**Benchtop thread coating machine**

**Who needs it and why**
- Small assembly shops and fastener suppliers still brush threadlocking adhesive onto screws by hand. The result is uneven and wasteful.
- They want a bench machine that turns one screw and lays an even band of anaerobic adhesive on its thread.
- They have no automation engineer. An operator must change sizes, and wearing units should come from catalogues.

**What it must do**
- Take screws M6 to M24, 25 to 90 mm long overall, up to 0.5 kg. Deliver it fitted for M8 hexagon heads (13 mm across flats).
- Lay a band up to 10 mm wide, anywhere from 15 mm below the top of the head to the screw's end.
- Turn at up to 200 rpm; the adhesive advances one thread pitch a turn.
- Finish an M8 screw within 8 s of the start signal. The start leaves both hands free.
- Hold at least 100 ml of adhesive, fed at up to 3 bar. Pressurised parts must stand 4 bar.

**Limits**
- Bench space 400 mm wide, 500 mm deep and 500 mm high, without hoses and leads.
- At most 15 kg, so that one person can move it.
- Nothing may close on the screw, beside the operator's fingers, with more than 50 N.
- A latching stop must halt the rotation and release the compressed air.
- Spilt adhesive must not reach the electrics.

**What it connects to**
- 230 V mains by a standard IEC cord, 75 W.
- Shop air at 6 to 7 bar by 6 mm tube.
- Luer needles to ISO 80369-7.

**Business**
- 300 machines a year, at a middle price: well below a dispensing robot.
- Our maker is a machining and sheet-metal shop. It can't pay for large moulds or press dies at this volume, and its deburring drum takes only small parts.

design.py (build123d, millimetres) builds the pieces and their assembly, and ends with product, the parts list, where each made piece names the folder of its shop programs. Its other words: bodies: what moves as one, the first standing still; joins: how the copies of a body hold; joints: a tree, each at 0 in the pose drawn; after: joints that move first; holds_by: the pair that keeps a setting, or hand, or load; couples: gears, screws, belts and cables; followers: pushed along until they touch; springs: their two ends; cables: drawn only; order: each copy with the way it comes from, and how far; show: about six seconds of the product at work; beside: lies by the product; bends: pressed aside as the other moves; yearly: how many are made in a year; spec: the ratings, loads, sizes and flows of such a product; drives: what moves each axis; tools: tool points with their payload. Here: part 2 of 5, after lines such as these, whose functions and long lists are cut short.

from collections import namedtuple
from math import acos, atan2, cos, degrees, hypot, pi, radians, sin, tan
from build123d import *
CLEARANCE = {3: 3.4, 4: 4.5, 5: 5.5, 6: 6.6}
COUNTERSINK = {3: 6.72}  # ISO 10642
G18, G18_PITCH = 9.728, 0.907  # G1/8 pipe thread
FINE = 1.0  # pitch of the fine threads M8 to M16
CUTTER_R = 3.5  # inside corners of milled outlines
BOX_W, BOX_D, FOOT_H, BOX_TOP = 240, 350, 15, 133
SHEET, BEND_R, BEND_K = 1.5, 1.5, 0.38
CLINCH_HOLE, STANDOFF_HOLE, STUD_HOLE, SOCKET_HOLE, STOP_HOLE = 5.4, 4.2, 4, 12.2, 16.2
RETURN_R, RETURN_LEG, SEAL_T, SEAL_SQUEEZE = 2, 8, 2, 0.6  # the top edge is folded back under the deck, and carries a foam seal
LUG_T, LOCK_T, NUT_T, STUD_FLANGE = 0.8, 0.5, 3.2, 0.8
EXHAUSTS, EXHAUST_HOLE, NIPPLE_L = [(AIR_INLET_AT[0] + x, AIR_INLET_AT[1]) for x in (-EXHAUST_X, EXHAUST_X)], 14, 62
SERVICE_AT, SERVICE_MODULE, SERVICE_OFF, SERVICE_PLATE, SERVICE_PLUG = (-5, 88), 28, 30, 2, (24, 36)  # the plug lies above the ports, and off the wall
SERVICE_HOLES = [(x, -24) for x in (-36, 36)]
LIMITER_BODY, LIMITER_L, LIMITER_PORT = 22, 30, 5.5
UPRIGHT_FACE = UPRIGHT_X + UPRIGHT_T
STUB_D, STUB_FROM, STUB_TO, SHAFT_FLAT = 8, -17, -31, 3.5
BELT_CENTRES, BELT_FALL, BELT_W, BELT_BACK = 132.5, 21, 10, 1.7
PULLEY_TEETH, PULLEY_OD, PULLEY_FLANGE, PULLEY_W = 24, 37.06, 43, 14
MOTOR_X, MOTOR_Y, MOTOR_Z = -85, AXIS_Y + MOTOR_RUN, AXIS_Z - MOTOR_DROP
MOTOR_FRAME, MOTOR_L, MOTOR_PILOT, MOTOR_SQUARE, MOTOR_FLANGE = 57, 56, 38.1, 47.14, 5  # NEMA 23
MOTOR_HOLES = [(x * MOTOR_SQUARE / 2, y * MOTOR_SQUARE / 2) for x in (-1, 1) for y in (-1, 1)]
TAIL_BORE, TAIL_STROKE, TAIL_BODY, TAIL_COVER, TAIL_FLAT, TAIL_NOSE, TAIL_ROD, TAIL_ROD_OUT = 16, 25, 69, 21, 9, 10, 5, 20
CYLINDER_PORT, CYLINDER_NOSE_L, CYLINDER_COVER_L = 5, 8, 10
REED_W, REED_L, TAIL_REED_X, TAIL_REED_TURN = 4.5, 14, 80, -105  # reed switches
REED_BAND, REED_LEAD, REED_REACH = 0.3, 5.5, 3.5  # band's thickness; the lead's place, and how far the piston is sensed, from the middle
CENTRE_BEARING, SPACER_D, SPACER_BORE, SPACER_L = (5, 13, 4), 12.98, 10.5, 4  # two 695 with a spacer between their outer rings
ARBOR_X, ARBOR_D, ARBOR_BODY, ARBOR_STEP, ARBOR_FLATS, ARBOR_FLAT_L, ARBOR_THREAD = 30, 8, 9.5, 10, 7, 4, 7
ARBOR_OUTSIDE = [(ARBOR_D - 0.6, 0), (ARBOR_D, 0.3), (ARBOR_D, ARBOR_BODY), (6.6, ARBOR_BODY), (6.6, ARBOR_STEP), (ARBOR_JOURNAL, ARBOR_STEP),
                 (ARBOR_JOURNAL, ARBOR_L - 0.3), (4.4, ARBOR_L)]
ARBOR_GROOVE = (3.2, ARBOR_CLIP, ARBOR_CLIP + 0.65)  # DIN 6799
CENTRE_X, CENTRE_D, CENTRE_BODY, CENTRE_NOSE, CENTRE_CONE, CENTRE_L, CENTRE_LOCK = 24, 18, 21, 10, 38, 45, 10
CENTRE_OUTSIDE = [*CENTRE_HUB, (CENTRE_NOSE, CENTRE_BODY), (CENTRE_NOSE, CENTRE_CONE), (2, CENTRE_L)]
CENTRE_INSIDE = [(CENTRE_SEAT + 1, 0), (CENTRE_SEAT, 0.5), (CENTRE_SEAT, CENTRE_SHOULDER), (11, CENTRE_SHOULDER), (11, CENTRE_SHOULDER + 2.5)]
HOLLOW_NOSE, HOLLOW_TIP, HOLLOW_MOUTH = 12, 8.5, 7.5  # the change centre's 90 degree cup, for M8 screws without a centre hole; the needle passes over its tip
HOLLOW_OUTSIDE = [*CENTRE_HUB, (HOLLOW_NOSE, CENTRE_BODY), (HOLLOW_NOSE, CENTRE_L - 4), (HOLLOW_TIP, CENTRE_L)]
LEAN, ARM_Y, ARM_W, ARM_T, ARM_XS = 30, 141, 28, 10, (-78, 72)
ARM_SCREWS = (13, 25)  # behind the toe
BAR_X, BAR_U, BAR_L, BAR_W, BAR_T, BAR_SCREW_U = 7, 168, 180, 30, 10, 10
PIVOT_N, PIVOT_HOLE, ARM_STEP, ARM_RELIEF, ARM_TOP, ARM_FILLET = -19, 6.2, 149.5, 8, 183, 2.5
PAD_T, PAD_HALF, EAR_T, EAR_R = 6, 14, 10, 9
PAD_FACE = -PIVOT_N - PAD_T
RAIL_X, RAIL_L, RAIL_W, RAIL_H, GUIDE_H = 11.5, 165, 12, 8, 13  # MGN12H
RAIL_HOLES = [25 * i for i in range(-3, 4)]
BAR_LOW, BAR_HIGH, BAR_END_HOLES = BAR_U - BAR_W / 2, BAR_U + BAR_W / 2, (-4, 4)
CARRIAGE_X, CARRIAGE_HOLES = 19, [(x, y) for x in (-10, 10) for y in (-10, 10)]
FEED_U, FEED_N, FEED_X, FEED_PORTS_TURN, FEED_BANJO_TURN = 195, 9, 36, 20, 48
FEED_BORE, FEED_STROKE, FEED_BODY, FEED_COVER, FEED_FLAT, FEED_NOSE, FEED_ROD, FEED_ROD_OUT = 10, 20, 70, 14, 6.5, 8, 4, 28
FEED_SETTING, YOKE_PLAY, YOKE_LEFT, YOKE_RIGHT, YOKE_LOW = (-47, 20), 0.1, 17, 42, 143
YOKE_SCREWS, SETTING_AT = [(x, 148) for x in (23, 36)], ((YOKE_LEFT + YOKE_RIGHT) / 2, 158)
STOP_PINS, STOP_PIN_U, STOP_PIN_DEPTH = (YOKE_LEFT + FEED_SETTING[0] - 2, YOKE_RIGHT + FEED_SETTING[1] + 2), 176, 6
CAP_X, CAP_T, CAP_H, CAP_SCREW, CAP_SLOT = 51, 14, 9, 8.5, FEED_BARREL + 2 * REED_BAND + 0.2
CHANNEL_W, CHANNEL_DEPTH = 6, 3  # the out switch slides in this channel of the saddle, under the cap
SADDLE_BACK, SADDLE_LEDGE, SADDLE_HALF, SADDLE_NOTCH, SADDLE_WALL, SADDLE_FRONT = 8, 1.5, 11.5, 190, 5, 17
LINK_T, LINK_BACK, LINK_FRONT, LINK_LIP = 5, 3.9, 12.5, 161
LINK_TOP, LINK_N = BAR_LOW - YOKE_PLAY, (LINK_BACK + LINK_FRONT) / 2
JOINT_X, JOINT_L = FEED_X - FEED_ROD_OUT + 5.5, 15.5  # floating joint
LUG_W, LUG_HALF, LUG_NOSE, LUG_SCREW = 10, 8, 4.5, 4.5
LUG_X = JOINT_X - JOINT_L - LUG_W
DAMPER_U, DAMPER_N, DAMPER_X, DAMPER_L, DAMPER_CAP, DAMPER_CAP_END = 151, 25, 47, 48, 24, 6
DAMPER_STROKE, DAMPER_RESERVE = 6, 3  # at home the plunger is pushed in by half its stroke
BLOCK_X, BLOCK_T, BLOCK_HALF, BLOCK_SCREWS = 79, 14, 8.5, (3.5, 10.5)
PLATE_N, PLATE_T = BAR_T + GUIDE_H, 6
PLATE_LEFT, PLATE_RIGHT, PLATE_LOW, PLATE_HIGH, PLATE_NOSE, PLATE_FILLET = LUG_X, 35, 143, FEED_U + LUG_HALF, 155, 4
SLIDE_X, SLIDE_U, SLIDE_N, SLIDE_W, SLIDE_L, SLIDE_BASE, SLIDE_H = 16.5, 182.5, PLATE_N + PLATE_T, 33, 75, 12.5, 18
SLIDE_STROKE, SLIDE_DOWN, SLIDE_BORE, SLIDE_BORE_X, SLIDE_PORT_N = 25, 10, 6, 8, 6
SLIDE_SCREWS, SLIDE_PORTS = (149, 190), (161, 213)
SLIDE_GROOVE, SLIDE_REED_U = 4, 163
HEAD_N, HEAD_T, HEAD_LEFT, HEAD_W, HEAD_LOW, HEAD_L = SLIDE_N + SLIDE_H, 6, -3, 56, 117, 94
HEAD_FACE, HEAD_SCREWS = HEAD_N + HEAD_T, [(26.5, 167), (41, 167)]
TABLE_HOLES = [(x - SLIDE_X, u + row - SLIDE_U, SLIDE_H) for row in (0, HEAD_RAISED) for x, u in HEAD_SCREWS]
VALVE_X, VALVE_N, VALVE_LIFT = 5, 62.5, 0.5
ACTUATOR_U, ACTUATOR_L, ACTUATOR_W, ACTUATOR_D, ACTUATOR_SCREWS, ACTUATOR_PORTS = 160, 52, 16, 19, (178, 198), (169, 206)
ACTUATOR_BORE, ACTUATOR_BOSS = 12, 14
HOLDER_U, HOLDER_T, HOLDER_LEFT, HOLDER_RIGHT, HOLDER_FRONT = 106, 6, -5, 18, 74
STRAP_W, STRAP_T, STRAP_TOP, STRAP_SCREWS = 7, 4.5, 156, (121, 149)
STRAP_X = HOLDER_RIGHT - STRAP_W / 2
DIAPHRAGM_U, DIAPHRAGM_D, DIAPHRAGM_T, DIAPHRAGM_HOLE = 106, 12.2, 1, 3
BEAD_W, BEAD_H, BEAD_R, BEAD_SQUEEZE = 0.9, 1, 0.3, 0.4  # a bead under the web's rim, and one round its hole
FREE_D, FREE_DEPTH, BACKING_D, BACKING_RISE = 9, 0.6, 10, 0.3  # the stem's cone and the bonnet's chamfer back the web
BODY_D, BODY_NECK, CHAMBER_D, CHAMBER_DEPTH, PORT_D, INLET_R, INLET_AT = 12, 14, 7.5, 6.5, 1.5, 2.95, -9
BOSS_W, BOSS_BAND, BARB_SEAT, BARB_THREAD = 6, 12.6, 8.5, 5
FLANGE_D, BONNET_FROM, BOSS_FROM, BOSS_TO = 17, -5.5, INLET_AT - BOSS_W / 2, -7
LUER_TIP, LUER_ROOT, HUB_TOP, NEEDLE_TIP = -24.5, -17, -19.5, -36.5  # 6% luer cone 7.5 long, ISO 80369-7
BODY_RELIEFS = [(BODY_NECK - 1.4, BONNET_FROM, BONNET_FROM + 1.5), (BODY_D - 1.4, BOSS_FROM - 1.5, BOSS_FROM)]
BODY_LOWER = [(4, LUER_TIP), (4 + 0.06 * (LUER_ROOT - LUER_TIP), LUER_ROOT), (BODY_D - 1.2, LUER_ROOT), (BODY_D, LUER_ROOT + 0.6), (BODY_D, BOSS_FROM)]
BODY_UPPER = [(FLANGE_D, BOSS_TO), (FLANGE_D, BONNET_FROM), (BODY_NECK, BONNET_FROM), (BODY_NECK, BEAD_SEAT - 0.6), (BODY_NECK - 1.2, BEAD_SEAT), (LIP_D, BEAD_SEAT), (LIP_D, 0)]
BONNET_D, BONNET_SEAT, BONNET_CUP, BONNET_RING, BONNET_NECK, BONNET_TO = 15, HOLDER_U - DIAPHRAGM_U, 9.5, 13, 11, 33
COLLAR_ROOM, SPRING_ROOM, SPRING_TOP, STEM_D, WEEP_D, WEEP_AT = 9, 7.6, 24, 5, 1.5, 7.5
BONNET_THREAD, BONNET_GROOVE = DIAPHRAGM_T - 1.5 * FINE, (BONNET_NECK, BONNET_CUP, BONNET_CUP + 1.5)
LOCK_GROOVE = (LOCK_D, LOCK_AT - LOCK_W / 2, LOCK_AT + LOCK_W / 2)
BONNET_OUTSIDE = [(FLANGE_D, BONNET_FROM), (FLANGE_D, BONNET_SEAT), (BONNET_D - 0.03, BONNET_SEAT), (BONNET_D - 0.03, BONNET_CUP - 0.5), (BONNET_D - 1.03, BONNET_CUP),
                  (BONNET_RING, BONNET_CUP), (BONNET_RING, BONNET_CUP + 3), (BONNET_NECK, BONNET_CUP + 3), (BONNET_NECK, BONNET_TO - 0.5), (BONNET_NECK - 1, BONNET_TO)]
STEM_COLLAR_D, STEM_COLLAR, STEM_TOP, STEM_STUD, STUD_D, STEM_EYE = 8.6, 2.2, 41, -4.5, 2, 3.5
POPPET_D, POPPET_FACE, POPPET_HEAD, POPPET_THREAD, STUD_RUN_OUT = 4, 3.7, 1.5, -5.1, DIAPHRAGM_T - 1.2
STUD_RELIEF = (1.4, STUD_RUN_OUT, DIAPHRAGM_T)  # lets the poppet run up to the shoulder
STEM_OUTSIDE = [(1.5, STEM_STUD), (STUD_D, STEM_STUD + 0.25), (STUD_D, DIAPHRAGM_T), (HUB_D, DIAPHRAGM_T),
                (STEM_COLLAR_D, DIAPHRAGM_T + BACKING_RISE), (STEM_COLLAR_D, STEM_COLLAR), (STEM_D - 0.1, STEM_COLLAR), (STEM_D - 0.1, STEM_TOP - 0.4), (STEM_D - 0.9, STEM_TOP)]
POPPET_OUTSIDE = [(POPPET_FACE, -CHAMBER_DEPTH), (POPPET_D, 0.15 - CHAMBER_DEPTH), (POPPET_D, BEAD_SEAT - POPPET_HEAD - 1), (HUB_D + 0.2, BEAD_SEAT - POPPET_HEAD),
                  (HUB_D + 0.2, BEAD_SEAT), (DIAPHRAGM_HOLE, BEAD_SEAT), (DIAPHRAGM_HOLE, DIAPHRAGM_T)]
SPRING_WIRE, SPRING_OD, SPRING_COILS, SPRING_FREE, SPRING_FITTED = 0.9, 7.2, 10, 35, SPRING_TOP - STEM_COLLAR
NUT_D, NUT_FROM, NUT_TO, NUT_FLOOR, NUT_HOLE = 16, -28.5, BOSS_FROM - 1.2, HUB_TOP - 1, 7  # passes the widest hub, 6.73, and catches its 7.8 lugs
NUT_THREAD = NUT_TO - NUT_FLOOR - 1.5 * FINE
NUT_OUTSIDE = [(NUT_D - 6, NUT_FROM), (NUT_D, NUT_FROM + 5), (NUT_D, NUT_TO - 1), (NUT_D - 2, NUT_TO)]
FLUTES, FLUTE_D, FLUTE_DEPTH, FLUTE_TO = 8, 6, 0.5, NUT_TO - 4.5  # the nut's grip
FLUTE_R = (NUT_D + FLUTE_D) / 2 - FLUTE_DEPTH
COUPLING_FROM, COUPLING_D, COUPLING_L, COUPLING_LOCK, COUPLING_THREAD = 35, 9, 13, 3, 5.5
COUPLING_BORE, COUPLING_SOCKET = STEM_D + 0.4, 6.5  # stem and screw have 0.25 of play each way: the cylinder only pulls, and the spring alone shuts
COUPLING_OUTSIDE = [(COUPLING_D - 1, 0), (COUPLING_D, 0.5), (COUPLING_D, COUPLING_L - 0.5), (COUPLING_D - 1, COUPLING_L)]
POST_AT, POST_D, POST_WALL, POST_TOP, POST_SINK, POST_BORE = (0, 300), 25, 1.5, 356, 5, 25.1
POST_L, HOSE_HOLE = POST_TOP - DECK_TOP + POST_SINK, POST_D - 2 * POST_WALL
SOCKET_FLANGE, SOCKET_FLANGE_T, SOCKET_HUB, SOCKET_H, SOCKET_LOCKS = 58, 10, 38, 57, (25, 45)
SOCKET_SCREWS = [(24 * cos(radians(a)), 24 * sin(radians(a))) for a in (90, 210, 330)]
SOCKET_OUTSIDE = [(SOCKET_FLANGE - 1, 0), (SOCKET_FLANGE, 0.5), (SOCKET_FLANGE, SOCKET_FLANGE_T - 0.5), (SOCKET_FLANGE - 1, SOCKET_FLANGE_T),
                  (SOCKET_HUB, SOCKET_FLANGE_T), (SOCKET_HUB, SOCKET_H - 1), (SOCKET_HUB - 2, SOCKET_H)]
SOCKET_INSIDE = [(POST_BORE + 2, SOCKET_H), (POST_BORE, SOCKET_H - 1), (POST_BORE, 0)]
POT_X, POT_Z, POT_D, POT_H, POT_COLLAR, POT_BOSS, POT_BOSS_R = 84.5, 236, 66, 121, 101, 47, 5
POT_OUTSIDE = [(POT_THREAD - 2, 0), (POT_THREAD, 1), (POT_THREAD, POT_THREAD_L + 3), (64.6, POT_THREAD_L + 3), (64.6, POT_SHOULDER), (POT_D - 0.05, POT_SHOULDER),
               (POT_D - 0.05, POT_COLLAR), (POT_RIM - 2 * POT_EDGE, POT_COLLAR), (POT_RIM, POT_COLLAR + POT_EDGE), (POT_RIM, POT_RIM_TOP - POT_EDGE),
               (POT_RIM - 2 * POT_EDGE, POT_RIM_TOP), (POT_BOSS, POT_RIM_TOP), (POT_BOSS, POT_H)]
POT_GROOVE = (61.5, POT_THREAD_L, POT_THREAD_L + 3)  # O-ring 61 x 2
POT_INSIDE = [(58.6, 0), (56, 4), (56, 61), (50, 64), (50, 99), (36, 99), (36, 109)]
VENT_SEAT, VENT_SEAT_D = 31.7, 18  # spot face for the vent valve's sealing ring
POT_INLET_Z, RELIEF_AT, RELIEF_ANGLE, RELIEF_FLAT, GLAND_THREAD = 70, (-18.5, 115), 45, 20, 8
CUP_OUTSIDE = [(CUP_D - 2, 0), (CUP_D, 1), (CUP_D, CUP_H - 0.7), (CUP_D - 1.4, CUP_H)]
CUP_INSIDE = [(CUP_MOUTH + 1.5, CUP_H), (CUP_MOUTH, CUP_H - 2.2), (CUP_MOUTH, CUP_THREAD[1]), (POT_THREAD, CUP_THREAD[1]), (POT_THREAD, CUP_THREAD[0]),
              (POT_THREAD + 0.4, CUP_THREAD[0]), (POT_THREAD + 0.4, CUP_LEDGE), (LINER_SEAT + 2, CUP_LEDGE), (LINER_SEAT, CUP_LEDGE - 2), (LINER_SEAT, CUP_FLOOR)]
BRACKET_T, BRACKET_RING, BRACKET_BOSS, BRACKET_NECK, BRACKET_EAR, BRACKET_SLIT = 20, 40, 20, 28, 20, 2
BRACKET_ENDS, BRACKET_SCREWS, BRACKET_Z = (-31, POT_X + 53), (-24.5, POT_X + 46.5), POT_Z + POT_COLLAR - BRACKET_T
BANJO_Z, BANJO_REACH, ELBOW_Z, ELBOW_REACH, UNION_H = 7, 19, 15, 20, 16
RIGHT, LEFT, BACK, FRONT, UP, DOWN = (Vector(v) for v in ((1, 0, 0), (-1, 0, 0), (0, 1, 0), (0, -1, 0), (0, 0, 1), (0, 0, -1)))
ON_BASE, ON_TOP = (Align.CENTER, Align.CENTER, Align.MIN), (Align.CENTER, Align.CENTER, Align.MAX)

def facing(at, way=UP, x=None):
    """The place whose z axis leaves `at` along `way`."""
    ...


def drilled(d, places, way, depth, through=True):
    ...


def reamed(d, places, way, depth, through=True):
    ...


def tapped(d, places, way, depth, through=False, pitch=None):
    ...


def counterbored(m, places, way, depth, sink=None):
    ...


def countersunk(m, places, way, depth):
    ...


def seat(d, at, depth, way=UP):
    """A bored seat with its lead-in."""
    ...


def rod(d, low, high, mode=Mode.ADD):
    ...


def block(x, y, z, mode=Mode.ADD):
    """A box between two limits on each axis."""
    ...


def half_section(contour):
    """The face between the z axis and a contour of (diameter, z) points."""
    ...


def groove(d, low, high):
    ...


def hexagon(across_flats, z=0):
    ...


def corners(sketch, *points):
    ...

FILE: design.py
def make_tail_arbor():
    with BuildPart() as part:
        revolve(half_section(ARBOR_OUTSIDE), Axis.Z)
        revolve(groove(*ARBOR_GROOVE), Axis.Z, mode=Mode.SUBTRACT)
        for side in (-1, 1):
            block((side * ARBOR_FLATS / 2, side * ARBOR_D), (-ARBOR_D, ARBOR_D), (0, ARBOR_FLAT_L), Mode.SUBTRACT)
        tapped(TAIL_ROD, [(0, 0, 0)], DOWN, ARBOR_THREAD)
    return part.part


def make_centre_spacer():
    """Takes the centre's set screw, and passes its thrust on from one outer ring to the other"""
    with BuildPart() as part:
        rod(SPACER_D, 0, SPACER_L)
        Hole(SPACER_BORE / 2)
    return part.part


def centre_hub():
    revolve(half_section(CENTRE_INSIDE), Axis.Z, mode=Mode.SUBTRACT)
    tapped(3, [(CENTRE_D / 2, 0, CENTRE_LOCK)], RIGHT, (CENTRE_D - CENTRE_BEARING[1]) / 2 + 0.5, through=True)


def make_tail_centre():
    with BuildPart() as part:
        revolve(half_section(CENTRE_OUTSIDE), Axis.Z)
        centre_hub()
    return part.part


def make_cup_centre():
    """Slides onto the bearings in the pointed centre's place"""
    with BuildPart() as part:
        revolve(half_section(HOLLOW_OUTSIDE), Axis.Z)
        centre_hub()
        with Locations((0, 0, CENTRE_L)):
            Cone(0, HOLLOW_MOUTH / 2, HOLLOW_MOUTH / 2, align=ON_TOP, mode=Mode.SUBTRACT)
    return part.part


# ---------------------------------------------------------------- Gantry

def make_arm():
    """x runs up the arm, y is square to its front."""
    heel = ARM_W * tan(radians(LEAN))
    sole = Vector(sin(radians(LEAN)), -cos(radians(LEAN)))
    with BuildPart() as part:
        with BuildSketch() as sketch:
            Polygon((0, 0), (heel, -ARM_W), (ARM_TOP, -ARM_W), (ARM_TOP, -ARM_RELIEF), (ARM_STEP, -ARM_RELIEF), (ARM_STEP, 0), align=None)
            fillet(corners(sketch, (ARM_STEP, -ARM_RELIEF)), ARM_FILLET)
            fillet(corners(sketch, (ARM_TOP, -ARM_W)), 15)
        extrude(amount=ARM_T)
        tapped(6, [(BAR_U, PIVOT_N, ARM_T)], UP, ARM_T, through=True)
        tapped(5, [sole * y + UP * ARM_T / 2 for y in ARM_SCREWS], sole.rotate(Axis.Z, -90), 9.5)
    return part.part


def make_tilt_block():
    """A pad behind the crossbar, and an ear that is clamped to the arm"""
    with BuildPart() as part:
        with BuildSketch() as sketch:
            Circle(EAR_R)
            side = [(EAR_R, 0), (EAR_R, PAD_FACE - 5), (PAD_HALF, PAD_FACE), (PAD_HALF, -PIVOT_N)]
            Polygon(*side, *[(-x, y) for x, y in reversed(side)], align=None)
            fillet(corners(sketch, (EAR_R, PAD_FACE - 5), (-EAR_R, PAD_FACE - 5)), CUTTER_R)
        extrude(amount=ARM_T + EAR_T)
        block((-PAD_HALF, PAD_HALF), (-EAR_R, PAD_FACE), (0, ARM_T), Mode.SUBTRACT)
        drilled(PIVOT_HOLE, [(0, 0, ARM_T)], DOWN, EAR_T)
        tapped(4, [(x, -PIVOT_N, ARM_T / 2) for x in (-BAR_SCREW_U, BAR_SCREW_U)], BACK, PAD_T, through=True)
    return part.part


def make_crossbar():
    rows = (-BAR_SCREW_U, BAR_SCREW_U)
    with BuildPart() as part:
        Box(BAR_L, BAR_W, BAR_T, align=ON_BASE)
        counterbored(4, [(x - BAR_X, y, BAR_T) for x in ARM_XS for y in rows], UP, BAR_T)
        tapped(3, [(RAIL_X + x - BAR_X, 0, BAR_T) for x in RAIL_HOLES], UP, BAR_T, through=True)
        reamed(4, [(x - BAR_X, STOP_PIN_U - BAR_U, 0) for x in STOP_PINS], DOWN, STOP_PIN_DEPTH, through=False)
        tapped(3, [(BAR_L / 2, y, BAR_T / 2) for y in BAR_END_HOLES], RIGHT, 5)
    return part.part


def in_yoke(x, u, n=0):
    """A place on the gantry, from the middle of the face that the feed cylinder is nutted to."""
    return x - FEED_X, u - FEED_U, n - FEED_N


def yoke_block(x, u, n, mode=Mode.ADD):
    block(*zip(*[in_yoke(*corner) for corner in zip(x, u, n)]), mode)


def make_feed_saddle():
    """Lies behind the crossbar, with a ledge on its upper edge and a wall for the cylinder's nose"""
    high, right = FEED_U + SADDLE_HALF, CAP_X + CAP_T
    inside = [(YOKE_RIGHT, BAR_HIGH), (CAP_X, SADDLE_NOTCH), (FEED_X, SADDLE_NOTCH)]
    rim = [(YOKE_LEFT, YOKE_LOW), (YOKE_RIGHT, YOKE_LOW), inside[0], (right, BAR_HIGH), (right, high), (CAP_X, high), *inside[1:], (FEED_X, high), (YOKE_LEFT, high)]
    with BuildPart() as part:
        with BuildSketch(Plane.XY.offset(-SADDLE_BACK - FEED_N)) as sketch:
            Polygon(*[in_yoke(*p)[:2] for p in rim], align=None)
            fillet(corners(sketch, *[in_yoke(*p)[:2] for p in inside]), CUTTER_R)
        extrude(amount=SADDLE_BACK + SADDLE_LEDGE)
        yoke_block((YOKE_LEFT, right), (YOKE_LOW, BAR_HIGH), (-YOKE_PLAY, SADDLE_LEDGE), Mode.SUBTRACT)
        yoke_block((FEED_X - SADDLE_WALL, FEED_X), (BAR_HIGH, high), (SADDLE_LEDGE, SADDLE_FRONT))
        yoke_block((CAP_X - CUTTER_R, right), (FEED_U - CHANNEL_W / 2, FEED_U + CHANNEL_W / 2), (SADDLE_LEDGE - CHANNEL_DEPTH, SADDLE_LEDGE), Mode.SUBTRACT)
        drilled(FEED_NOSE + 0.1, [(-SADDLE_WALL, 0, 0)], LEFT, SADDLE_WALL)
        back = -SADDLE_BACK
        tapped(3, [in_yoke(CAP_X + CAP_T / 2, FEED_U + u, back) for u in (-CAP_SCREW, CAP_SCREW)], DOWN, SADDLE_BACK + SADDLE_LEDGE, through=True)
        tapped(5, [in_yoke(*SETTING_AT, back)], DOWN, SADDLE_BACK, through=True)
        drilled(CLEARANCE[4], [in_yoke(*at, back) for at in YOKE_SCREWS], DOWN, SADDLE_BACK)
    return part.part


def make_feed_link():
    """Runs under the crossbar from the saddle to the damper block; the setting screw draws its lip onto the crossbar's front"""
    right, low = BLOCK_X + BLOCK_T, LINK_TOP - LINK_T
    inside = [(YOKE_RIGHT, low), (YOKE_RIGHT, LINK_TOP)]
    rim = [(YOKE_LEFT, YOKE_LOW), (YOKE_RIGHT, YOKE_LOW), inside[0], (right, low), (right, LINK_TOP), inside[1], (YOKE_RIGHT, LINK_LIP), (YOKE_LEFT, LINK_LIP)]
    with BuildPart() as part:
        with BuildSketch(Plane.XY.offset(-YOKE_PLAY - FEED_N)) as sketch:
            Polygon(*[in_yoke(*p)[:2] for p in rim], align=None)
            fillet(corners(sketch, *[in_yoke(*p)[:2] for p in inside]), CUTTER_R)
        extrude(amount=YOKE_PLAY + LINK_FRONT)
        yoke_block((YOKE_LEFT, right), (LINK_TOP, LINK_LIP), (-YOKE_PLAY, BAR_T), Mode.SUBTRACT)
        yoke_block((YOKE_RIGHT, right), (YOKE_LOW, LINK_TOP), (-YOKE_PLAY, LINK_BACK), Mode.SUBTRACT)
        tapped(4, [in_yoke(*at, -YOKE_PLAY) for at in YOKE_SCREWS], DOWN, YOKE_PLAY + LINK_FRONT, through=True)
        tapped(3, [in_yoke(BLOCK_X + x, low, LINK_N) for x in BLOCK_SCREWS], FRONT, LINK_T, through=True)
    return part.part


def make_feed_cap():
    """Steadies the barrel against knocks, and passes the out switch's band; its legs stand on the saddle, so that it cannot squeeze."""
    legs = FEED_N - SADDLE_LEDGE
    with BuildPart() as part:
        with BuildSketch():
            with Locations((0, -legs)):
                Rectangle(2 * SADDLE_HALF, legs + CAP_H, align=(Align.CENTER, Align.MIN))
                SlotCenterToCenter(2 * legs, CAP_SLOT, rotation=90, mode=Mode.SUBTRACT)
        extrude(amount=CAP_T)
        drilled(CLEARANCE[3], [(x, CAP_H, CAP_T / 2) for x in (-CAP_SCREW, CAP_SCREW)], BACK, legs + CAP_H)
    return part.part


def make_feed_lug():
    """Joins the floating joint on the feed cylinder's rod to the carriage plate"""
    with BuildPart() as part:
        with BuildSketch() as sketch:
            side = [(LUG_NOSE, -LUG_NOSE), (LUG_NOSE, 1), (LUG_HALF, LUG_NOSE), (LUG_HALF, PLATE_N - FEED_N)]
            Polygon(*side, *[(-x, y) for x, y in reversed(side)], align=None)
            fillet(corners(sketch, (LUG_NOSE, 1), (-LUG_NOSE, 1)), CUTTER_R)
            fillet(sketch.vertices().group_by(Axis.Y)[0], 3)
        extrude(amount=LUG_W)
        tapped(FEED_ROD, [(0, 0, LUG_W)], UP, LUG_W, through=True)
        tapped(3, [(x, PLATE_N - FEED_N, LUG_W / 2) for x in (-LUG_SCREW, LUG_SCREW)], BACK, 6.5)
    return part.part


def make_damper_block():
    """The origin is on the damper's axis, y runs to the rear and z up the arms; the foot is screwed under the link."""
    back, seat_z = DAMPER_N - LINK_BACK, LINK_TOP - LINK_T - DAMPER_U
    with BuildPart() as part:
        block((0, BLOCK_T), (-BLOCK_HALF, back), (-BLOCK_HALF, BLOCK_HALF))
        block((0, BLOCK_T), (DAMPER_N - LINK_FRONT, back), (seat_z, BLOCK_HALF), Mode.SUBTRACT)
        drilled(CLEARANCE[3], [(x, DAMPER_N - LINK_N, -BLOCK_HALF) for x in BLOCK_SCREWS], DOWN, BLOCK_HALF + seat_z)
        tapped(8, [(BLOCK_T, 0, 0)], RIGHT, BLOCK_T, through=True, pitch=FINE)
    return part.part


def make_carriage_plate():
    """About the middle of the guide's carriage; the nose at the lower right meets the damper."""
    def local(x, u):
        return x - CARRIAGE_X, u - BAR_U

    with BuildPart() as part:
        with BuildSketch() as sketch:
            Polygon(*[local(*p) for p in ((PLATE_LEFT, PLATE_LOW), (DAMPER_X, PLATE_LOW), (DAMPER_X, PLATE_NOSE), (PLATE_RIGHT, PLATE_NOSE),
                                          (PLATE_RIGHT, PLATE_HIGH), (PLATE_LEFT, PLATE_HIGH))], align=None)
            fillet(corners(sketch, local(PLATE_RIGHT, PLATE_NOSE)), PLATE_FILLET)
        extrude(amount=PLATE_T)
        counterbored(3, [(x, y, PLATE_T) for x, y in CARRIAGE_HOLES + [local(LUG_X + LUG_W / 2, FEED_U + u) for u in (-LUG_SCREW, LUG_SCREW)]], UP, PLATE_T)
        drilled(CLEARANCE[3], [(*local(SLIDE_X, u), PLATE_T) for u in SLIDE_SCREWS], UP, PLATE_T)
    return part.part


# ---------------------------------------------------------------- Head and glue valve

def make_head_plate():
    def local(x, u, z):
        return x - HEAD_LEFT, u - HEAD_LOW, z

    with BuildPart() as part:
        Box(HEAD_W, HEAD_L, HEAD_T, align=Align.MIN)
        countersunk(3, [local(x, u, HEAD_T) for x, u in HEAD_SCREWS], UP, HEAD_T)
        tapped(3, [local(STRAP_X, u, HEAD_T) for u in STRAP_SCREWS], UP, HEAD_T, through=True)
        countersunk(3, [local(VALVE_X, u, 0) for u in ACTUATOR_SCREWS], DOWN, HEAD_T)
    return part.part


def make_valve_holder():
    """A collar for the valve, on a strap that lies on the head plate; the origin is under the needle's axis."""
    left, right, depth = HOLDER_LEFT - VALVE_X, HOLDER_RIGHT - VALVE_X, HOLDER_FRONT - HEAD_FACE
    with BuildPart() as part:
        with BuildSketch() as sketch:
            Polygon((left, 0), (right, 0), (right, STRAP_TOP - HOLDER_U), (right - STRAP_W, STRAP_TOP - HOLDER_U), (right - STRAP_W, HOLDER_T), (left, HOLDER_T), align=None)
            fillet(corners(sketch, (right - STRAP_W, HOLDER_T)), CUTTER_R)
        extrude(amount=depth)
        block((left, right), (HOLDER_T, STRAP_TOP), (STRAP_T, depth), Mode.SUBTRACT)
        seat(BONNET_D, (0, 0, VALVE_N - HEAD_FACE), HOLDER_T + 3, FRONT)
        drilled(CLEARANCE[3], [(STRAP_X - VALVE_X, u - HOLDER_U, STRAP_T) for u in STRAP_SCREWS], UP, STRAP_T)
        tapped(3, [(0, HOLDER_T / 2, depth)], UP, HOLDER_FRONT - VALVE_N - BONNET_D / 2 + 0.5, through=True)
        tapped(3, [(right, HOLDER_T / 2, VALVE_N - HEAD_FACE)], RIGHT, right - BONNET_D / 2 + 0.5, through=True)
    return part.part


def make_valve_bonnet():
    """Its flange stops under the holder, whose two screws clamp it above the diaphragm; it is turned in the holder until the inlet points to the right."""
    with BuildPart() as part:
        revolve(half_section(BONNET_OUTSIDE), Axis.Z)
        for sizes in (BONNET_GROOVE, LOCK_GROOVE):
            revolve(groove(*sizes), Axis.Z, mode=Mode.SUBTRACT)
        rod(BODY_NECK, BONNET_FROM, BONNET_THREAD, Mode.SUBTRACT)
        for d, top in ((BODY_NECK - FINE, DIAPHRAGM_T), (COLLAR_ROOM, STEM_COLLAR + VALVE_LIFT), (SPRING_ROOM, SPRING_TOP), (STEM_D, BONNET_TO)):
            rod(d, BONNET_FROM, top, Mode.SUBTRACT)
        revolve(half_section([(BACKING_D, DIAPHRAGM_T), (COLLAR_ROOM, DIAPHRAGM_T + (BACKING_D - COLLAR_ROOM) / 2)]), Axis.Z, mode=Mode.SUBTRACT)
        drilled(WEEP_D, [(0, BONNET_D / 2, WEEP_AT)], BACK, (BONNET_D - SPRING_ROOM) / 2 + 0.5)
    return part.part


def make_valve_body():
    """The inlet port rises beside the outlet port, under the diaphragm; the flange stops on the bonnet, and so sets the squeeze of the bead behind the lip."""
    with BuildPart() as part:
        revolve(half_section([*BODY_LOWER, (BODY_D, BOSS_TO), *BODY_UPPER]), Axis.Z)
        for relief in BODY_RELIEFS:
            revolve(groove(*relief), Axis.Z, mode=Mode.SUBTRACT)
        with BuildSketch(Plane.XY.offset(BOSS_FROM)):
            Circle(BOSS_BAND / 2)
            corner = Vector(BARB_SEAT, BOSS_W / 2)
            touch = (corner.normalized() * BOSS_BAND / 2).rotate(Axis.Z, degrees(acos(BOSS_BAND / 2 / corner.length)))
            Polygon((touch.X, -touch.Y), (corner.X, -corner.Y), corner, touch, align=None)
        extrude(amount=BOSS_TO - BOSS_FROM)
        rod(FREE_D, -FREE_DEPTH, 0, Mode.SUBTRACT)
        rod(CHAMBER_D, -CHAMBER_DEPTH, 0, Mode.SUBTRACT)
        rod(PORT_D, LUER_TIP, 0, Mode.SUBTRACT)
        drilled(PORT_D, [(INLET_R, 0, -CHAMBER_DEPTH)], UP, -INLET_AT - CHAMBER_DEPTH, through=False)
        tapped(3, [(BARB_SEAT, 0, INLET_AT)], RIGHT, BARB_THREAD + 0.8)
    return part.part


def make_valve_stem():
    with BuildPart() as part:
        revolve(half_section(STEM_OUTSIDE), Axis.Z)
        revolve(groove(*STUD_RELIEF), Axis.Z, mode=Mode.SUBTRACT)
        drilled(STEM_EYE, [(STEM_D / 2, 0, COUPLING_FROM + COUPLING_LOCK)], RIGHT, STEM_D)
    return part.part


def make_diaphragm():
    """A flat web of 70 Shore A, drawn free. Body and bonnet clamp the outer bead, poppet and stem the inner one, each to a hard stop."""
    with BuildPart() as part:
        with BuildSketch(Plane.XZ) as sketch:
            with Locations((DIAPHRAGM_HOLE / 2, 0)):
                Rectangle((DIAPHRAGM_D - DIAPHRAGM_HOLE) / 2, DIAPHRAGM_T, align=Align.MIN)
            with Locations((DIAPHRAGM_HOLE / 2, -BEAD_H), (DIAPHRAGM_D / 2 - BEAD_W, -BEAD_H)):
                Rectangle(BEAD_W, BEAD_H, align=Align.MIN)
            fillet(sketch.vertices().group_by(Axis.Y)[0], BEAD_R)
        revolve(axis=Axis.Z)
    return part.part


def make_poppet():
    """Shuts the outlet port; its blind thread covers the stem's stud, and its spigot passes through the diaphragm and stops on the stem."""
    with BuildPart() as part:
        revolve(half_section(POPPET_OUTSIDE), Axis.Z)
        tapped(STUD_D, [(0, 0, DIAPHRAGM_T)], UP, DIAPHRAGM_T - POPPET_THREAD)
    return part.part


def make_valve_spring():
    with BuildPart() as part:
        rod(SPRING_OD, 0, SPRING_FITTED)
        Hole(SPRING_OD / 2 - SPRING_WIRE)
    return part.part


def make_needle_nut():
    with BuildPart() as part:
        revolve(half_section(NUT_OUTSIDE), Axis.Z)
        rod(BODY_D, NUT_TO - NUT_THREAD, NUT_TO, Mode.SUBTRACT)
        rod(BODY_D - FINE, NUT_FLOOR, NUT_TO, Mode.SUBTRACT)
        rod(NUT_HOLE, NUT_FROM, NUT_TO, Mode.SUBTRACT)
        with PolarLocations(FLUTE_R, FLUTES):
            rod(FLUTE_D, NUT_FROM, FLUTE_TO, Mode.SUBTRACT)
    return part.part

def make_stem_coupling():
    with BuildPart() as part:
        revolve(half_section(COUPLING_OUTSIDE), Axis.Z)
        tapped(4, [(0, 0, COUPLING_L)], UP, COUPLING_THREAD)
        rod(COUPLING_BORE, 0, COUPLING_SOCKET, Mode.SUBTRACT)
        tapped(3, [(COUPLING_D / 2, 0, COUPLING_LOCK)], RIGHT, COUPLING_D, through=True)
    return part.part


# ---------------------------------------------------------------- Post and pot

def make_post_socket():
    with BuildPart() as part:
        revolve(half_section(SOCKET_OUTSIDE), Axis.Z)
        revolve(half_section(SOCKET_INSIDE), Axis.Z, mode=Mode.SUBTRACT)
        counterbored(4, [(x, y, SOCKET_FLANGE_T) for x, y in SOCKET_SCREWS], UP, SOCKET_FLANGE_T)
        tapped(5, [(SOCKET_HUB / 2, 0, z) for z in SOCKET_LOCKS], RIGHT, (SOCKET_HUB - POST_BORE) / 2 + 0.5, through=True)
    return part.part


def make_post():
    with BuildPart() as part:
        rod(POST_D, 0, POST_L)
        Hole(HOSE_HOLE / 2)
    return part.part


def bracket_outline():
    with BuildSketch() as sketch:
        Circle(BRACKET_BOSS)
        with Locations((POT_X, 0)):
            Circle(BRACKET_RING)
        Rectangle(POT_X, BRACKET_NECK, align=(Align.MIN, Align.CENTER))
        with Locations((BRACKET_ENDS[0], 0)):
            Rectangle(BRACKET_ENDS[1] - BRACKET_ENDS[0], BRACKET_EAR, align=(Align.MIN, Align.CENTER))
        fillet([v for v in sketch.vertices() if BRACKET_ENDS[0] + 1 < v.X < BRACKET_ENDS[1] - 1], CUTTER_R)
    return sketch.sketch


def make_pot_bracket():
    """Two slit clamps, for the post and the pot."""
    leg = (BRACKET_EAR - BRACKET_SLIT) / 2
    with BuildPart() as part:
        extrude(bracket_outline(), BRACKET_T)
        for z, way in ((BRACKET_T, UP), (0, DOWN)):
            seat(POST_BORE, (0, 0, z), BRACKET_T, way)
            seat(POT_D, (POT_X, 0, z), BRACKET_T, way)
        for span in ((BRACKET_ENDS[0], 0), (POT_X, BRACKET_ENDS[1])):
            block(span, (-BRACKET_SLIT / 2, BRACKET_SLIT / 2), (0, BRACKET_T), Mode.SUBTRACT)
        drilled(CLEARANCE[5], [(x, -BRACKET_EAR / 2, BRACKET_T / 2) for x in BRACKET_SCREWS], FRONT, leg + 0.5, through=False)
        tapped(5, [(x, BRACKET_SLIT / 2, BRACKET_T / 2) for x in BRACKET_SCREWS], FRONT, leg, through=True)
    return part.part


RELIEF_WAY = UP.rotate(Axis.Y, -RELIEF_ANGLE)


def make_pot_body():
    relief = (RELIEF_AT[0], 0, RELIEF_AT[1])
    with BuildPart() as part:
        revolve(half_section(POT_OUTSIDE), Axis.Z)
        fillet(part.edges().group_by(Axis.Z)[-1], POT_BOSS_R)
        revolve(groove(*POT_GROOVE), Axis.Z, mode=Mode.SUBTRACT)
        revolve(half_section(POT_INSIDE), Axis.Z, mode=Mode.SUBTRACT)
        with Locations(facing(relief, RELIEF_WAY, BACK)):
            Box(POT_BOSS, RELIEF_FLAT, 10, align=ON_BASE, mode=Mode.SUBTRACT)
        tapped(GLAND_THREAD, [(0, 0, POT_H)], UP, POT_H - POT_INSIDE[-1][1], through=True, pitch=FINE)
        tapped(G18, [relief], RELIEF_WAY, 14, through=True, pitch=G18_PITCH)
        with Locations(facing((VENT_SEAT, 0, POT_INLET_Z), RIGHT)):
            Cylinder(VENT_SEAT_D / 2, 2, align=ON_BASE, mode=Mode.SUBTRACT)
        tapped(G18, [(VENT_SEAT, 0, POT_INLET_Z)], RIGHT, 7.5, through=True, pitch=G18_PITCH)
    return part.part


def make_pot_cup():
    with BuildPart() as part:
        revolve(half_section(CUP_OUTSIDE), Axis.Z)
        revolve(half_section(CUP_INSIDE), Axis.Z, mode=Mode.SUBTRACT)
    return part.part


# ---------------------------------------------------------------- Standard parts

def make_cap_screw(m, length):
    head, key = {3: (5.5, 2.5), 4: (7, 3), 5: (8.5, 4), 6: (10, 5)}[m]
    with BuildPart() as part:
        revolve(half_section([(0.77 * m, -length), (m, 0.12 * m - length), (m, 0), (head, 0), (head, 0.9 * m), (head - 0.2 * m, m)]), Axis.Z)
        extrude(hexagon(key, 0.45 * m), m, mode=Mode.SUBTRACT)
    return part.part


def make_pan_screw(m, length):
    head, high = {3: (5.6, 2.4), 4: (8, 3.1)}[m]
    with BuildPart() as part:
        revolve(half_section([(0.77 * m, -length), (m, 0.12 * m - length), (m, 0), (head, 0), (head, high)]), Axis.Z)
        fillet(part.edges().group_by(Axis.Z)[-1], high / 2)
        for size in ((m, 0.8), (0.8, m)):
            with Locations((0, 0, high)):
                Box(*size, high, mode=Mode.SUBTRACT)
    return part.part


def make_countersunk_screw(m, length):
    head = COUNTERSINK[m]
    with BuildPart() as part:
        revolve(half_section([(0.8 * m, -length), (m, 0.1 * m - length), (m, (m - head) / 2), (head, 0)]), Axis.Z)
        extrude(hexagon(2), -0.4 * m, mode=Mode.SUBTRACT)
    return part.part


def make_set_screw(m, length):
    with BuildPart() as part:
        revolve(half_section([(0.77 * m, -length), (m, 0.12 * m - length), (m, 0)]), Axis.Z)
        extrude(hexagon(m / 2), -0.4 * m, mode=Mode.SUBTRACT)
    return part.part


def make_thumb_screw():
    with BuildPart() as part:
        revolve(half_section([(4, -10), (5, -9.5), (5, 0), (10, 0), (10, 7.5), (19, 7.5), (20, 8), (20, 11), (19, 11.5)]), Axis.Z)
    return part.part


def make_nut(m, across_flats, high):
    with BuildPart() as part:
        extrude(hexagon(across_flats), high)
        edge = 0.06 * across_flats
        revolve(half_section([(across_flats, 0), (1.16 * across_flats, edge), (1.16 * across_flats, high - edge), (across_flats, high)]), Axis.Z, mode=Mode.INTERSECT)
        Hole(m / 2)
    return part.part


def make_dowel(d, length):
    with BuildPart() as part:
        rod(d, 0, length)
        chamfer(part.edges().filter_by(GeomType.CIRCLE), d / 10)
    return part.part


def make_sleeve(bore, outside, low, high):
    with BuildPart() as part:
        rod(outside, low, high)
        if bore:
            Hole(bore / 2)
    return part.part


def make_inner_ring(bore, outside, width):
    return make_sleeve(bore, bore + 0.32 * (outside - bore), 0, width)


def make_outer_ring(bore, outside, width):
    return make_sleeve(bore + 0.32 * (outside - bore) + 0.4, outside, 0, width)


def make_circlip(bore, outside, thickness, gap):
    with BuildPart() as part:
        rod(outside, 0, thickness)
        Hole(bore / 2)
        block((0, outside), (-gap / 2, gap / 2), (0, thickness), Mode.SUBTRACT)
    return part.part


def make_o_ring(bore, cord):
    with BuildPart() as part:
        Torus((bore + cord) / 2, cord / 2)
    return part.part


def make_clinch_nut():
    with BuildPart() as part:
        rod(7.9, 0, 2)
        rod(CLINCH_HOLE, -0.9, 0)
        Hole(2)
    return part.part


def make_weld_stud():
    with BuildPart() as part:
        revolve(half_section([(8, 0), (8, STUD_FLANGE), (4, STUD_FLANGE), (4, 7.5), (3.1, 8)]), Axis.Z)
    return part.part


def make_cable_gland():
    with BuildPart() as part:
        revolve(half_section([(12, -8), (12, 5.5), (16.7, 5.5), (16.7, 16), (12, 22)]), Axis.Z)
        extrude(hexagon(15), 3.5)
        Hole(3)
    return part.part


def make_post_bush():
    """Keeps the tubes off the post's edge"""
    with BuildPart() as part:
        revolve(half_section([(HOSE_HOLE - 0.8, -8), (HOSE_HOLE + 0.04, -7), (HOSE_HOLE + 0.04, 0), (POST_D, 0), (POST_D, 2)]), Axis.Z)
        Hole(HOSE_HOLE / 2 - 1)
        fillet(part.edges().group_by(Axis.Z)[-1], 1)
    return part.part


def make_ring_terminal():
    with BuildPart() as part:
        rod(8, 0, LUG_T)
        block((0, 16), (-2, 2), (0, LUG_T))
        block((9, 18), (-2, 2), (0, 3.5))
        Hole(2.15)
    return part.part


def make_deck_seal():
    """Drawn free; the deck squeezes it onto the panel's flange"""
    with BuildPart() as part:
        block((-BOX_W / 2, BOX_W / 2), (0, RETURN_LEG), (0, SEAL_T))
    return part.part


def make_foot():
    with BuildPart() as part:
        revolve(half_section([(18, -FOOT_H), (23, 0)]), Axis.Z)
        fillet(part.edges().group_by(Axis.Z)[0], 2)
        rod(9, -FOOT_H, -7, Mode.SUBTRACT)
        Hole(CLEARANCE[4] / 2)
    return part.part


# ---------------------------------------------------------------- Bought units: drive and guide

def make_motor_stator():
    """Its shaft leaves along +z."""
    with BuildPart() as part:
        with BuildSketch():
            RectangleRounded(MOTOR_FRAME, MOTOR_FRAME, 4)
        extrude(amount=-MOTOR_L)
        with BuildSketch(Plane.XY.offset(-MOTOR_FLANGE)):
            with Locations(*[(1.12 * x, 1.12 * y) for x, y in MOTOR_HOLES]):
                RectangleRounded(15, 15, 4)
        extrude(amount=-MOTOR_L, mode=Mode.SUBTRACT)
        rod(MOTOR_PILOT, 0, 1.6)
        with Locations(*MOTOR_HOLES):
            Hole(2.5)
        rod(36, 12 - MOTOR_L, -10, Mode.SUBTRACT)
        rod(STUB_D, 4 - MOTOR_L, 2, Mode.SUBTRACT)
        block((-6, 6), (MOTOR_FRAME / 2, MOTOR_FRAME / 2 + 4), (2 - MOTOR_L, 10 - MOTOR_L))
    return part.part


def make_motor_rotor():
    reach = MOTOR_X - UPRIGHT_FACE - STUB_TO
    with BuildPart() as part:
        rod(STUB_D - 0.02, 4.2 - MOTOR_L, reach)
        rod(35.5, 12.1 - MOTOR_L, -10.1)
        block((SHAFT_FLAT, STUB_D), (-STUB_D, STUB_D), (reach - 15, reach), Mode.SUBTRACT)
    return part.part


def make_pulley():
    with BuildPart() as part:
        with BuildSketch():
            Circle(PULLEY_OD / 2)
            with PolarLocations(PULLEY_OD / 2 - 0.55, PULLEY_TEETH):
                Circle(1.6, mode=Mode.SUBTRACT)
        extrude(amount=PULLEY_W)
        rod(PULLEY_FLANGE, 0, 1.2)
        rod(PULLEY_FLANGE, PULLEY_W - 1.2, PULLEY_W)
        Hole(STUB_D / 2)
        tapped(4, [(PULLEY_OD / 2, 0, PULLEY_W / 2)], RIGHT, PULLEY_OD / 2, through=True)
    return part.part


def make_belt():
    """The teeth are drawn on the straight runs only"""
    with BuildPart() as part:
        with BuildSketch():
            with Locations((BELT_CENTRES / 2, 0)):
                SlotCenterToCenter(BELT_CENTRES, PULLEY_OD + 2 * BELT_BACK)
                SlotCenterToCenter(BELT_CENTRES, PULLEY_OD, mode=Mode.SUBTRACT)
                with GridLocations(5, PULLEY_OD - 1, 21, 2):
                    Circle(1.5)
        extrude(amount=BELT_W)
    return part.part


def rail_section(play=0.0):
    with BuildSketch(Plane.YZ) as sketch:
        Rectangle(RAIL_W + 2 * play, RAIL_H + play, align=(Align.CENTER, Align.MIN))
        with Locations((-RAIL_W / 2, 5.5), (RAIL_W / 2, 5.5)):
            Rectangle(2 - 2 * play, 2 - 2 * play, mode=Mode.SUBTRACT)
    return sketch.sketch


def make_rail():
    with BuildPart() as part:
        extrude(rail_section(), RAIL_L / 2, both=True)
        with Locations(*[(x, 0, RAIL_H) for x in RAIL_HOLES]):
            CounterBoreHole(1.75, 3, 4.5)
    return part.part


def make_rail_carriage():
    with BuildPart() as part:
        block((-16.2, 16.2), (-13.5, 13.5), (3, GUIDE_H))
        block((-22.7, 22.7), (-13, 13), (3.3, GUIDE_H - 0.5))
        extrude(rail_section(0.03), RAIL_L / 2, both=True, mode=Mode.SUBTRACT)
        with Locations(*[(x, y, GUIDE_H) for x, y in CARRIAGE_HOLES]):
            Hole(1.5, 4)
    return part.part


def cylinder_ports(length):
    return -CYLINDER_PORT, CYLINDER_PORT - 1 - length


def make_cylinder_body(bore, stroke, length, cover, flat, flats, nose, rod_d):
    """A round air cylinder: the rod leaves along +z from the front cover's face, and the ports look along +x."""
    room = (stroke + bore) / 2
    with BuildPart() as part:
        rod(bore + 1, -length, 0)
        for low in (-CYLINDER_COVER_L, -length):
            rod(cover, low, low + CYLINDER_COVER_L)
        with PolarLocations(flat, flats):
            Box(cover, cover, length, align=(Align.MIN, Align.CENTER, Align.MAX), mode=Mode.SUBTRACT)
        rod(nose, 0, CYLINDER_NOSE_L)
        rod(bore, -length / 2 - room, -length / 2 + room, Mode.SUBTRACT)
        rod(rod_d, -length / 2, CYLINDER_NOSE_L, Mode.SUBTRACT)
        with Locations(*[facing((flat, 0, z), RIGHT) for z in cylinder_ports(length)]):
            Hole(2.5, 3.8)
    return part.part


def make_cylinder_rod(bore, stroke, length, rod_d, out):
    """Drawn retracted, in its body's coordinates."""
    rear = -(length + stroke + bore) / 2
    with BuildPart() as part:
        rod(bore - 0.06, rear, rear + bore)
        rod(rod_d - 0.04, rear, out - 12)
        rod(rod_d, out - 12, out)
    return part.part


def make_band_switch(barrel):
    """A reed switch on its band, about the barrel's axis; the lead leaves along +x"""
    with BuildPart() as part:
        rod(barrel + 2 * REED_BAND, -2, 2)
        block((barrel / 2, barrel / 2 + REED_W), (-REED_W / 2, REED_W / 2), (-REED_L / 2, REED_L / 2))
        Hole(barrel / 2)
    return part.part


def make_floating_joint():
    """The rod is screwed in along +z, and the stud points on"""
    with BuildPart() as part:
        extrude(hexagon(7), 5.5)
        rod(12, 5.5, JOINT_L)
        rod(FEED_ROD, JOINT_L, JOINT_L + 7)
        rod(FEED_ROD, 0, 7, Mode.SUBTRACT)
    return part.part


def make_damper_body():
    """Catches the carriage when the air comes back after a stop, and the throttle has nothing to meter; the slotted needle in its tail sets the damping."""
    with BuildPart() as part:
        rod(8, -DAMPER_L, 0)
        rod(5, 8 - DAMPER_L, 12 + DAMPER_STROKE - DAMPER_L, Mode.SUBTRACT)
        rod(3, 8 - DAMPER_L, 0, Mode.SUBTRACT)
        block((-4, 4), (-0.6, 0.6), (-DAMPER_L, 1.5 - DAMPER_L), Mode.SUBTRACT)
    return part.part


def make_damper_plunger():
    """Drawn with the carriage home, short of its bore's floor; the urethane cap sleeves the body's nose."""
    piston = 8 + DAMPER_RESERVE - DAMPER_L
    with BuildPart() as part:
        rod(12, DAMPER_CAP_END - DAMPER_CAP, DAMPER_CAP_END)
        fillet(part.edges().group_by(Axis.Z)[-1], 1.5)
        rod(8.4, -DAMPER_CAP, DAMPER_RESERVE + 0.5, Mode.SUBTRACT)
        rod(2.95, piston, DAMPER_RESERVE + 1)
        rod(4.95, piston, piston + 4)
    return part.part


def slide_way(play):
    with BuildSketch(Plane.XZ) as sketch:
        with Locations((0, SLIDE_BASE - 3.5 - play)):
            Trapezoid(7 + 4 * play, 4.5, 72, align=(Align.CENTER, Align.MIN))
    return sketch.sketch


def make_slide_base():
    """Twin-bore slide table, with its stroke adjuster on top."""
    with BuildPart() as part:
        Box(SLIDE_W, SLIDE_L, SLIDE_BASE, align=ON_BASE)
        extrude(slide_way(0.03), SLIDE_L, both=True, mode=Mode.SUBTRACT)
        with Locations(*[facing((x, -12, SLIDE_PORT_N), BACK) for x in (-SLIDE_BORE_X, SLIDE_BORE_X)]):
            Cylinder(SLIDE_BORE / 2, SLIDE_STROKE + 8, mode=Mode.SUBTRACT)
            Cylinder(1.5, SLIDE_L, align=ON_TOP, mode=Mode.SUBTRACT)
        with Locations(facing((-SLIDE_BORE_X, SLIDE_L / 2, SLIDE_PORT_N), BACK)):
            Cylinder(4.5, 11, align=ON_BASE)
        with Locations(*[facing((SLIDE_W / 2, u - SLIDE_U, SLIDE_PORT_N), RIGHT) for u in SLIDE_PORTS]):
            Hole(2.5, 3.8)
        with Locations(*[(0, u - SLIDE_U) for u in SLIDE_SCREWS]):
            Hole(1.5, 7)
        block((-SLIDE_W / 2, SLIDE_GROOVE - SLIDE_W / 2), (-SLIDE_L, SLIDE_L), (SLIDE_PORT_N - SLIDE_GROOVE / 2, SLIDE_PORT_N + SLIDE_GROOVE / 2), Mode.SUBTRACT)
    return part.part


def make_slide_table():
    piston = -12 - (SLIDE_STROKE + 8) / 2 + SLIDE_DOWN
    end = -SLIDE_L / 2 - (SLIDE_STROKE - SLIDE_DOWN) - 1
    with BuildPart() as part:
        block((-SLIDE_W / 2, 30), (end - 7, end + SLIDE_L), (SLIDE_BASE + 0.5, SLIDE_H))
        block((-SLIDE_W / 2, SLIDE_W / 2), (end - 7, end), (0.5, SLIDE_H))
        with Locations((0, end)):
            add(extrude(slide_way(0), SLIDE_L, BACK, mode=Mode.PRIVATE))
        for x in (-SLIDE_BORE_X, SLIDE_BORE_X):
            with Locations(facing((x, piston, SLIDE_PORT_N), BACK)):
                Cylinder(SLIDE_BORE / 2 - 0.03, 8, align=ON_BASE)
                Cylinder(1.48, piston - end, align=ON_TOP)
            with Locations(facing((x, end - 7, SLIDE_PORT_N), FRONT)):
                Cylinder(3, 5, align=ON_BASE)
        with Locations(*TABLE_HOLES):
            Hole(1.5, 5)
    return part.part


def make_groove_switch():
    """A reed switch, set along the slide's groove"""
    with BuildPart() as part:
        Box(SLIDE_GROOVE, REED_L, SLIDE_GROOVE)
    return part.part


def make_actuator_body():
    """Block cylinder of the valve: z runs up its rod from the lower face, and the ports look along -y."""
    front = ACTUATOR_D / 2
    with BuildPart() as part:
        with BuildSketch():
            RectangleRounded(ACTUATOR_W, ACTUATOR_D, 1)
            with Locations((-5.8, -front), (5.8, -front)):
                Rectangle(1.8, 3, mode=Mode.SUBTRACT)
        extrude(amount=ACTUATOR_L)
        revolve(half_section([(ACTUATOR_BOSS - 1, -2), (ACTUATOR_BOSS, -1.5), (ACTUATOR_BOSS, 0)]), Axis.Z)
        rod(ACTUATOR_BORE, 20, 33, Mode.SUBTRACT)
        rod(4, -2, 20, Mode.SUBTRACT)
        with Locations(*[facing((0, -front, u - ACTUATOR_U), FRONT) for u in ACTUATOR_PORTS]):
            Hole(2.5, 3.8)
        with Locations(*[facing((0, front, u - ACTUATOR_U), BACK) for u in ACTUATOR_SCREWS]):
            Hole(1.5, 4.3)
    return part.part


def make_actuator_rod():
    with BuildPart() as part:
        rod(4, -11, -3)
        rod(3.96, -3, 22)
        rod(ACTUATOR_BORE - 0.06, 20, 28)
    return part.part


def make_needle():
    """Quarter-inch luer needle with a metal hub, ISO 80369-7, in the valve's coordinates."""
    nose, socket = NEEDLE_TIP + 6, HUB_TOP - 7.5
    with BuildPart() as part:
        revolve(half_section([(1, NEEDLE_TIP), (1, nose), (3, nose), (6.5, nose + 2), (6.5, NUT_FLOOR), (7.8, NUT_FLOOR), (7.8, HUB_TOP)]), Axis.Z)
        revolve(half_section([(0.6, NEEDLE_TIP), (0.6, socket), (3.85, socket), (4.3, HUB_TOP)]), Axis.Z, mode=Mode.SUBTRACT)
    return part.part


def make_hose_barb():
    with BuildPart() as part:
        revolve(half_section([(3, -BARB_THREAD), (3, 0), (2.4, 0), (2.4, 5), (3, 5), (2, 7.5)]), Axis.Z)
        extrude(hexagon(4.5), 1.5)
        Hole(0.6)
    return part.part


# ---------------------------------------------------------------- Bought units: air

def make_throttle_stem():
    with BuildPart() as part:
        revolve(half_section([(5, -3.5), (5, 0), (6, 0), (6, 16), (7, 16), (7, 17.5), (3, 17.5), (3, 23)]), Axis.Z)
        extrude(hexagon(8), 2)
        extrude(hexagon(8, 12), 4)
        rod(2, -3.5, BANJO_Z + 1, Mode.SUBTRACT)
        with Locations(facing((0, 0, BANJO_Z), RIGHT)):
            Hole(1)
    return part.part


def make_throttle_banjo():
    with BuildPart() as part:
        rod(9.6, 2, 12)
        with Locations(facing((0, 0, BANJO_Z), RIGHT)):
            Cylinder(3.4, 8, align=ON_BASE)
        with Locations(facing((BANJO_REACH - 2, 0, BANJO_Z), RIGHT)):
            Cylinder(4.5, 10, align=ON_TOP)
            CounterBoreHole(2, 2.8, 4, 9)
            Cylinder(1, BANJO_REACH - 2, align=ON_TOP, mode=Mode.SUBTRACT)
        Hole(3)
    return part.part


def make_throttle_knob():
    with BuildPart() as part:
        rod(7.5, 20, 25)
        chamfer(part.edges().group_by(Axis.Z)[-1], 0.8)
        rod(3, 20, 23, Mode.SUBTRACT)
    return part.part


def make_release_collar():
    with BuildPart() as part:
        with Locations(facing((BANJO_REACH - 1, 0, BANJO_Z), RIGHT)):
            Cylinder(4.4, 2)
            Cylinder(2.8, 5, align=ON_TOP)
            Hole(2)
    return part.part


def make_elbow():
    with BuildPart() as part:
        rod(G18, -6, 0)
        extrude(hexagon(12), 4)
        rod(11.5, 4, ELBOW_Z + 6.6)
        fillet(part.edges().group_by(Axis.Z)[-1], 3)
        block((0, 12), (-1, 1), (4, ELBOW_Z))
        with Locations(facing((ELBOW_REACH - 3, 0, ELBOW_Z), RIGHT)):
            Cylinder(5.5, ELBOW_REACH - 4, align=ON_TOP)
        with Locations(facing((ELBOW_REACH, 0, ELBOW_Z), RIGHT)):
            Cylinder(4, 3, align=ON_TOP)
            Cylinder(5.8, 1.5, align=ON_TOP)
            Hole(3, 13)
            Cylinder(2, ELBOW_REACH, align=ON_TOP, mode=Mode.SUBTRACT)
        rod(5, -6, ELBOW_Z + 2.4, Mode.SUBTRACT)
    return part.part


def make_union(thread, screwed, across_flats, tube):
    """A straight push-in fitting."""
    with BuildPart() as part:
        rod(thread, -screwed, 0)
        extrude(hexagon(across_flats), 5)
        rod(across_flats - 0.3, 5, UNION_H)
        rod(tube, 4, UNION_H, Mode.SUBTRACT)
        Hole(tube / 4)
    return part.part


def make_silencer():
    with BuildPart() as part:
        revolve(half_section([(G18, -6), (G18, 3), (8, 16)]), Axis.Z)
        extrude(hexagon(12), 4)
        rod(5, -6, 12, Mode.SUBTRACT)
    return part.part


def make_exhaust_nipple():
    """Leads a manifold's exhaust out through the rear wall"""
    with BuildPart() as part:
        rod(G18, -6, 0)
        rod(12, 0, NIPPLE_L)
        rod(G18, NIPPLE_L - 8, NIPPLE_L, Mode.SUBTRACT)
        Hole(3)
    return part.part


def make_air_inlet():
    """Bulkhead union: its flange stands outside the wall, along +z"""
    with BuildPart() as part:
        revolve(half_section([(12, -16), (12, 0), (16, 0), (16, 4), (12, 4), (12, 10)]), Axis.Z)
        Hole(3)
    return part.part


def make_service_unit():
    """Filter regulator with gauge and dump valve on a wall bracket: z leaves the wall, y is up, and the air flows toward -x"""
    half = SERVICE_MODULE / 2
    with BuildPart() as part:
        block((-41, 41), (-30, -10), (0, SERVICE_PLATE))
        block((-SERVICE_MODULE, SERVICE_MODULE), (-half, -10), (0, SERVICE_OFF))
        block((-SERVICE_MODULE, SERVICE_MODULE), (-half, half), (SERVICE_OFF - half, SERVICE_OFF + half))
        block((-SERVICE_MODULE, -4), (half, half + 22), (SERVICE_OFF - 11, SERVICE_OFF + 11))
        for x, way, d, length in ((half, BACK, 20, 38), (half, FRONT, 24, 58), (half, FRONT, 8, 68), (-half, FRONT, 12, 34), (half, UP, 23, 26)):
            with Locations(facing((x, 0, SERVICE_OFF), way)):
                Cylinder(d / 2, length, align=ON_BASE)
        with Locations(*[facing(way * SERVICE_MODULE + UP * SERVICE_OFF, way) for way in (RIGHT, LEFT)]):
            Hole(G18 / 2, 8)
        with Locations(facing((0, 0, SERVICE_OFF), RIGHT)):
            Hole(2.5)
        with Locations(*SERVICE_HOLES):
            Hole(CLEARANCE[4] / 2)
    return part.part


def make_clamp_regulator():
    """Its knob stands outside the wall, along +z"""
    with BuildPart() as part:
        with Locations((0, 0, -SHEET)):
            Box(LIMITER_BODY, LIMITER_BODY, LIMITER_L, align=ON_TOP)
        revolve(half_section([(12, -SHEET), (12, 8), (6, 8), (6, 12), (11, 12), (11, 22)]), Axis.Z)
        with Locations(*[(x, 0, -SHEET - LIMITER_L) for x in (-LIMITER_PORT, LIMITER_PORT)]):
            Hole(2.5, 5)
    return part.part
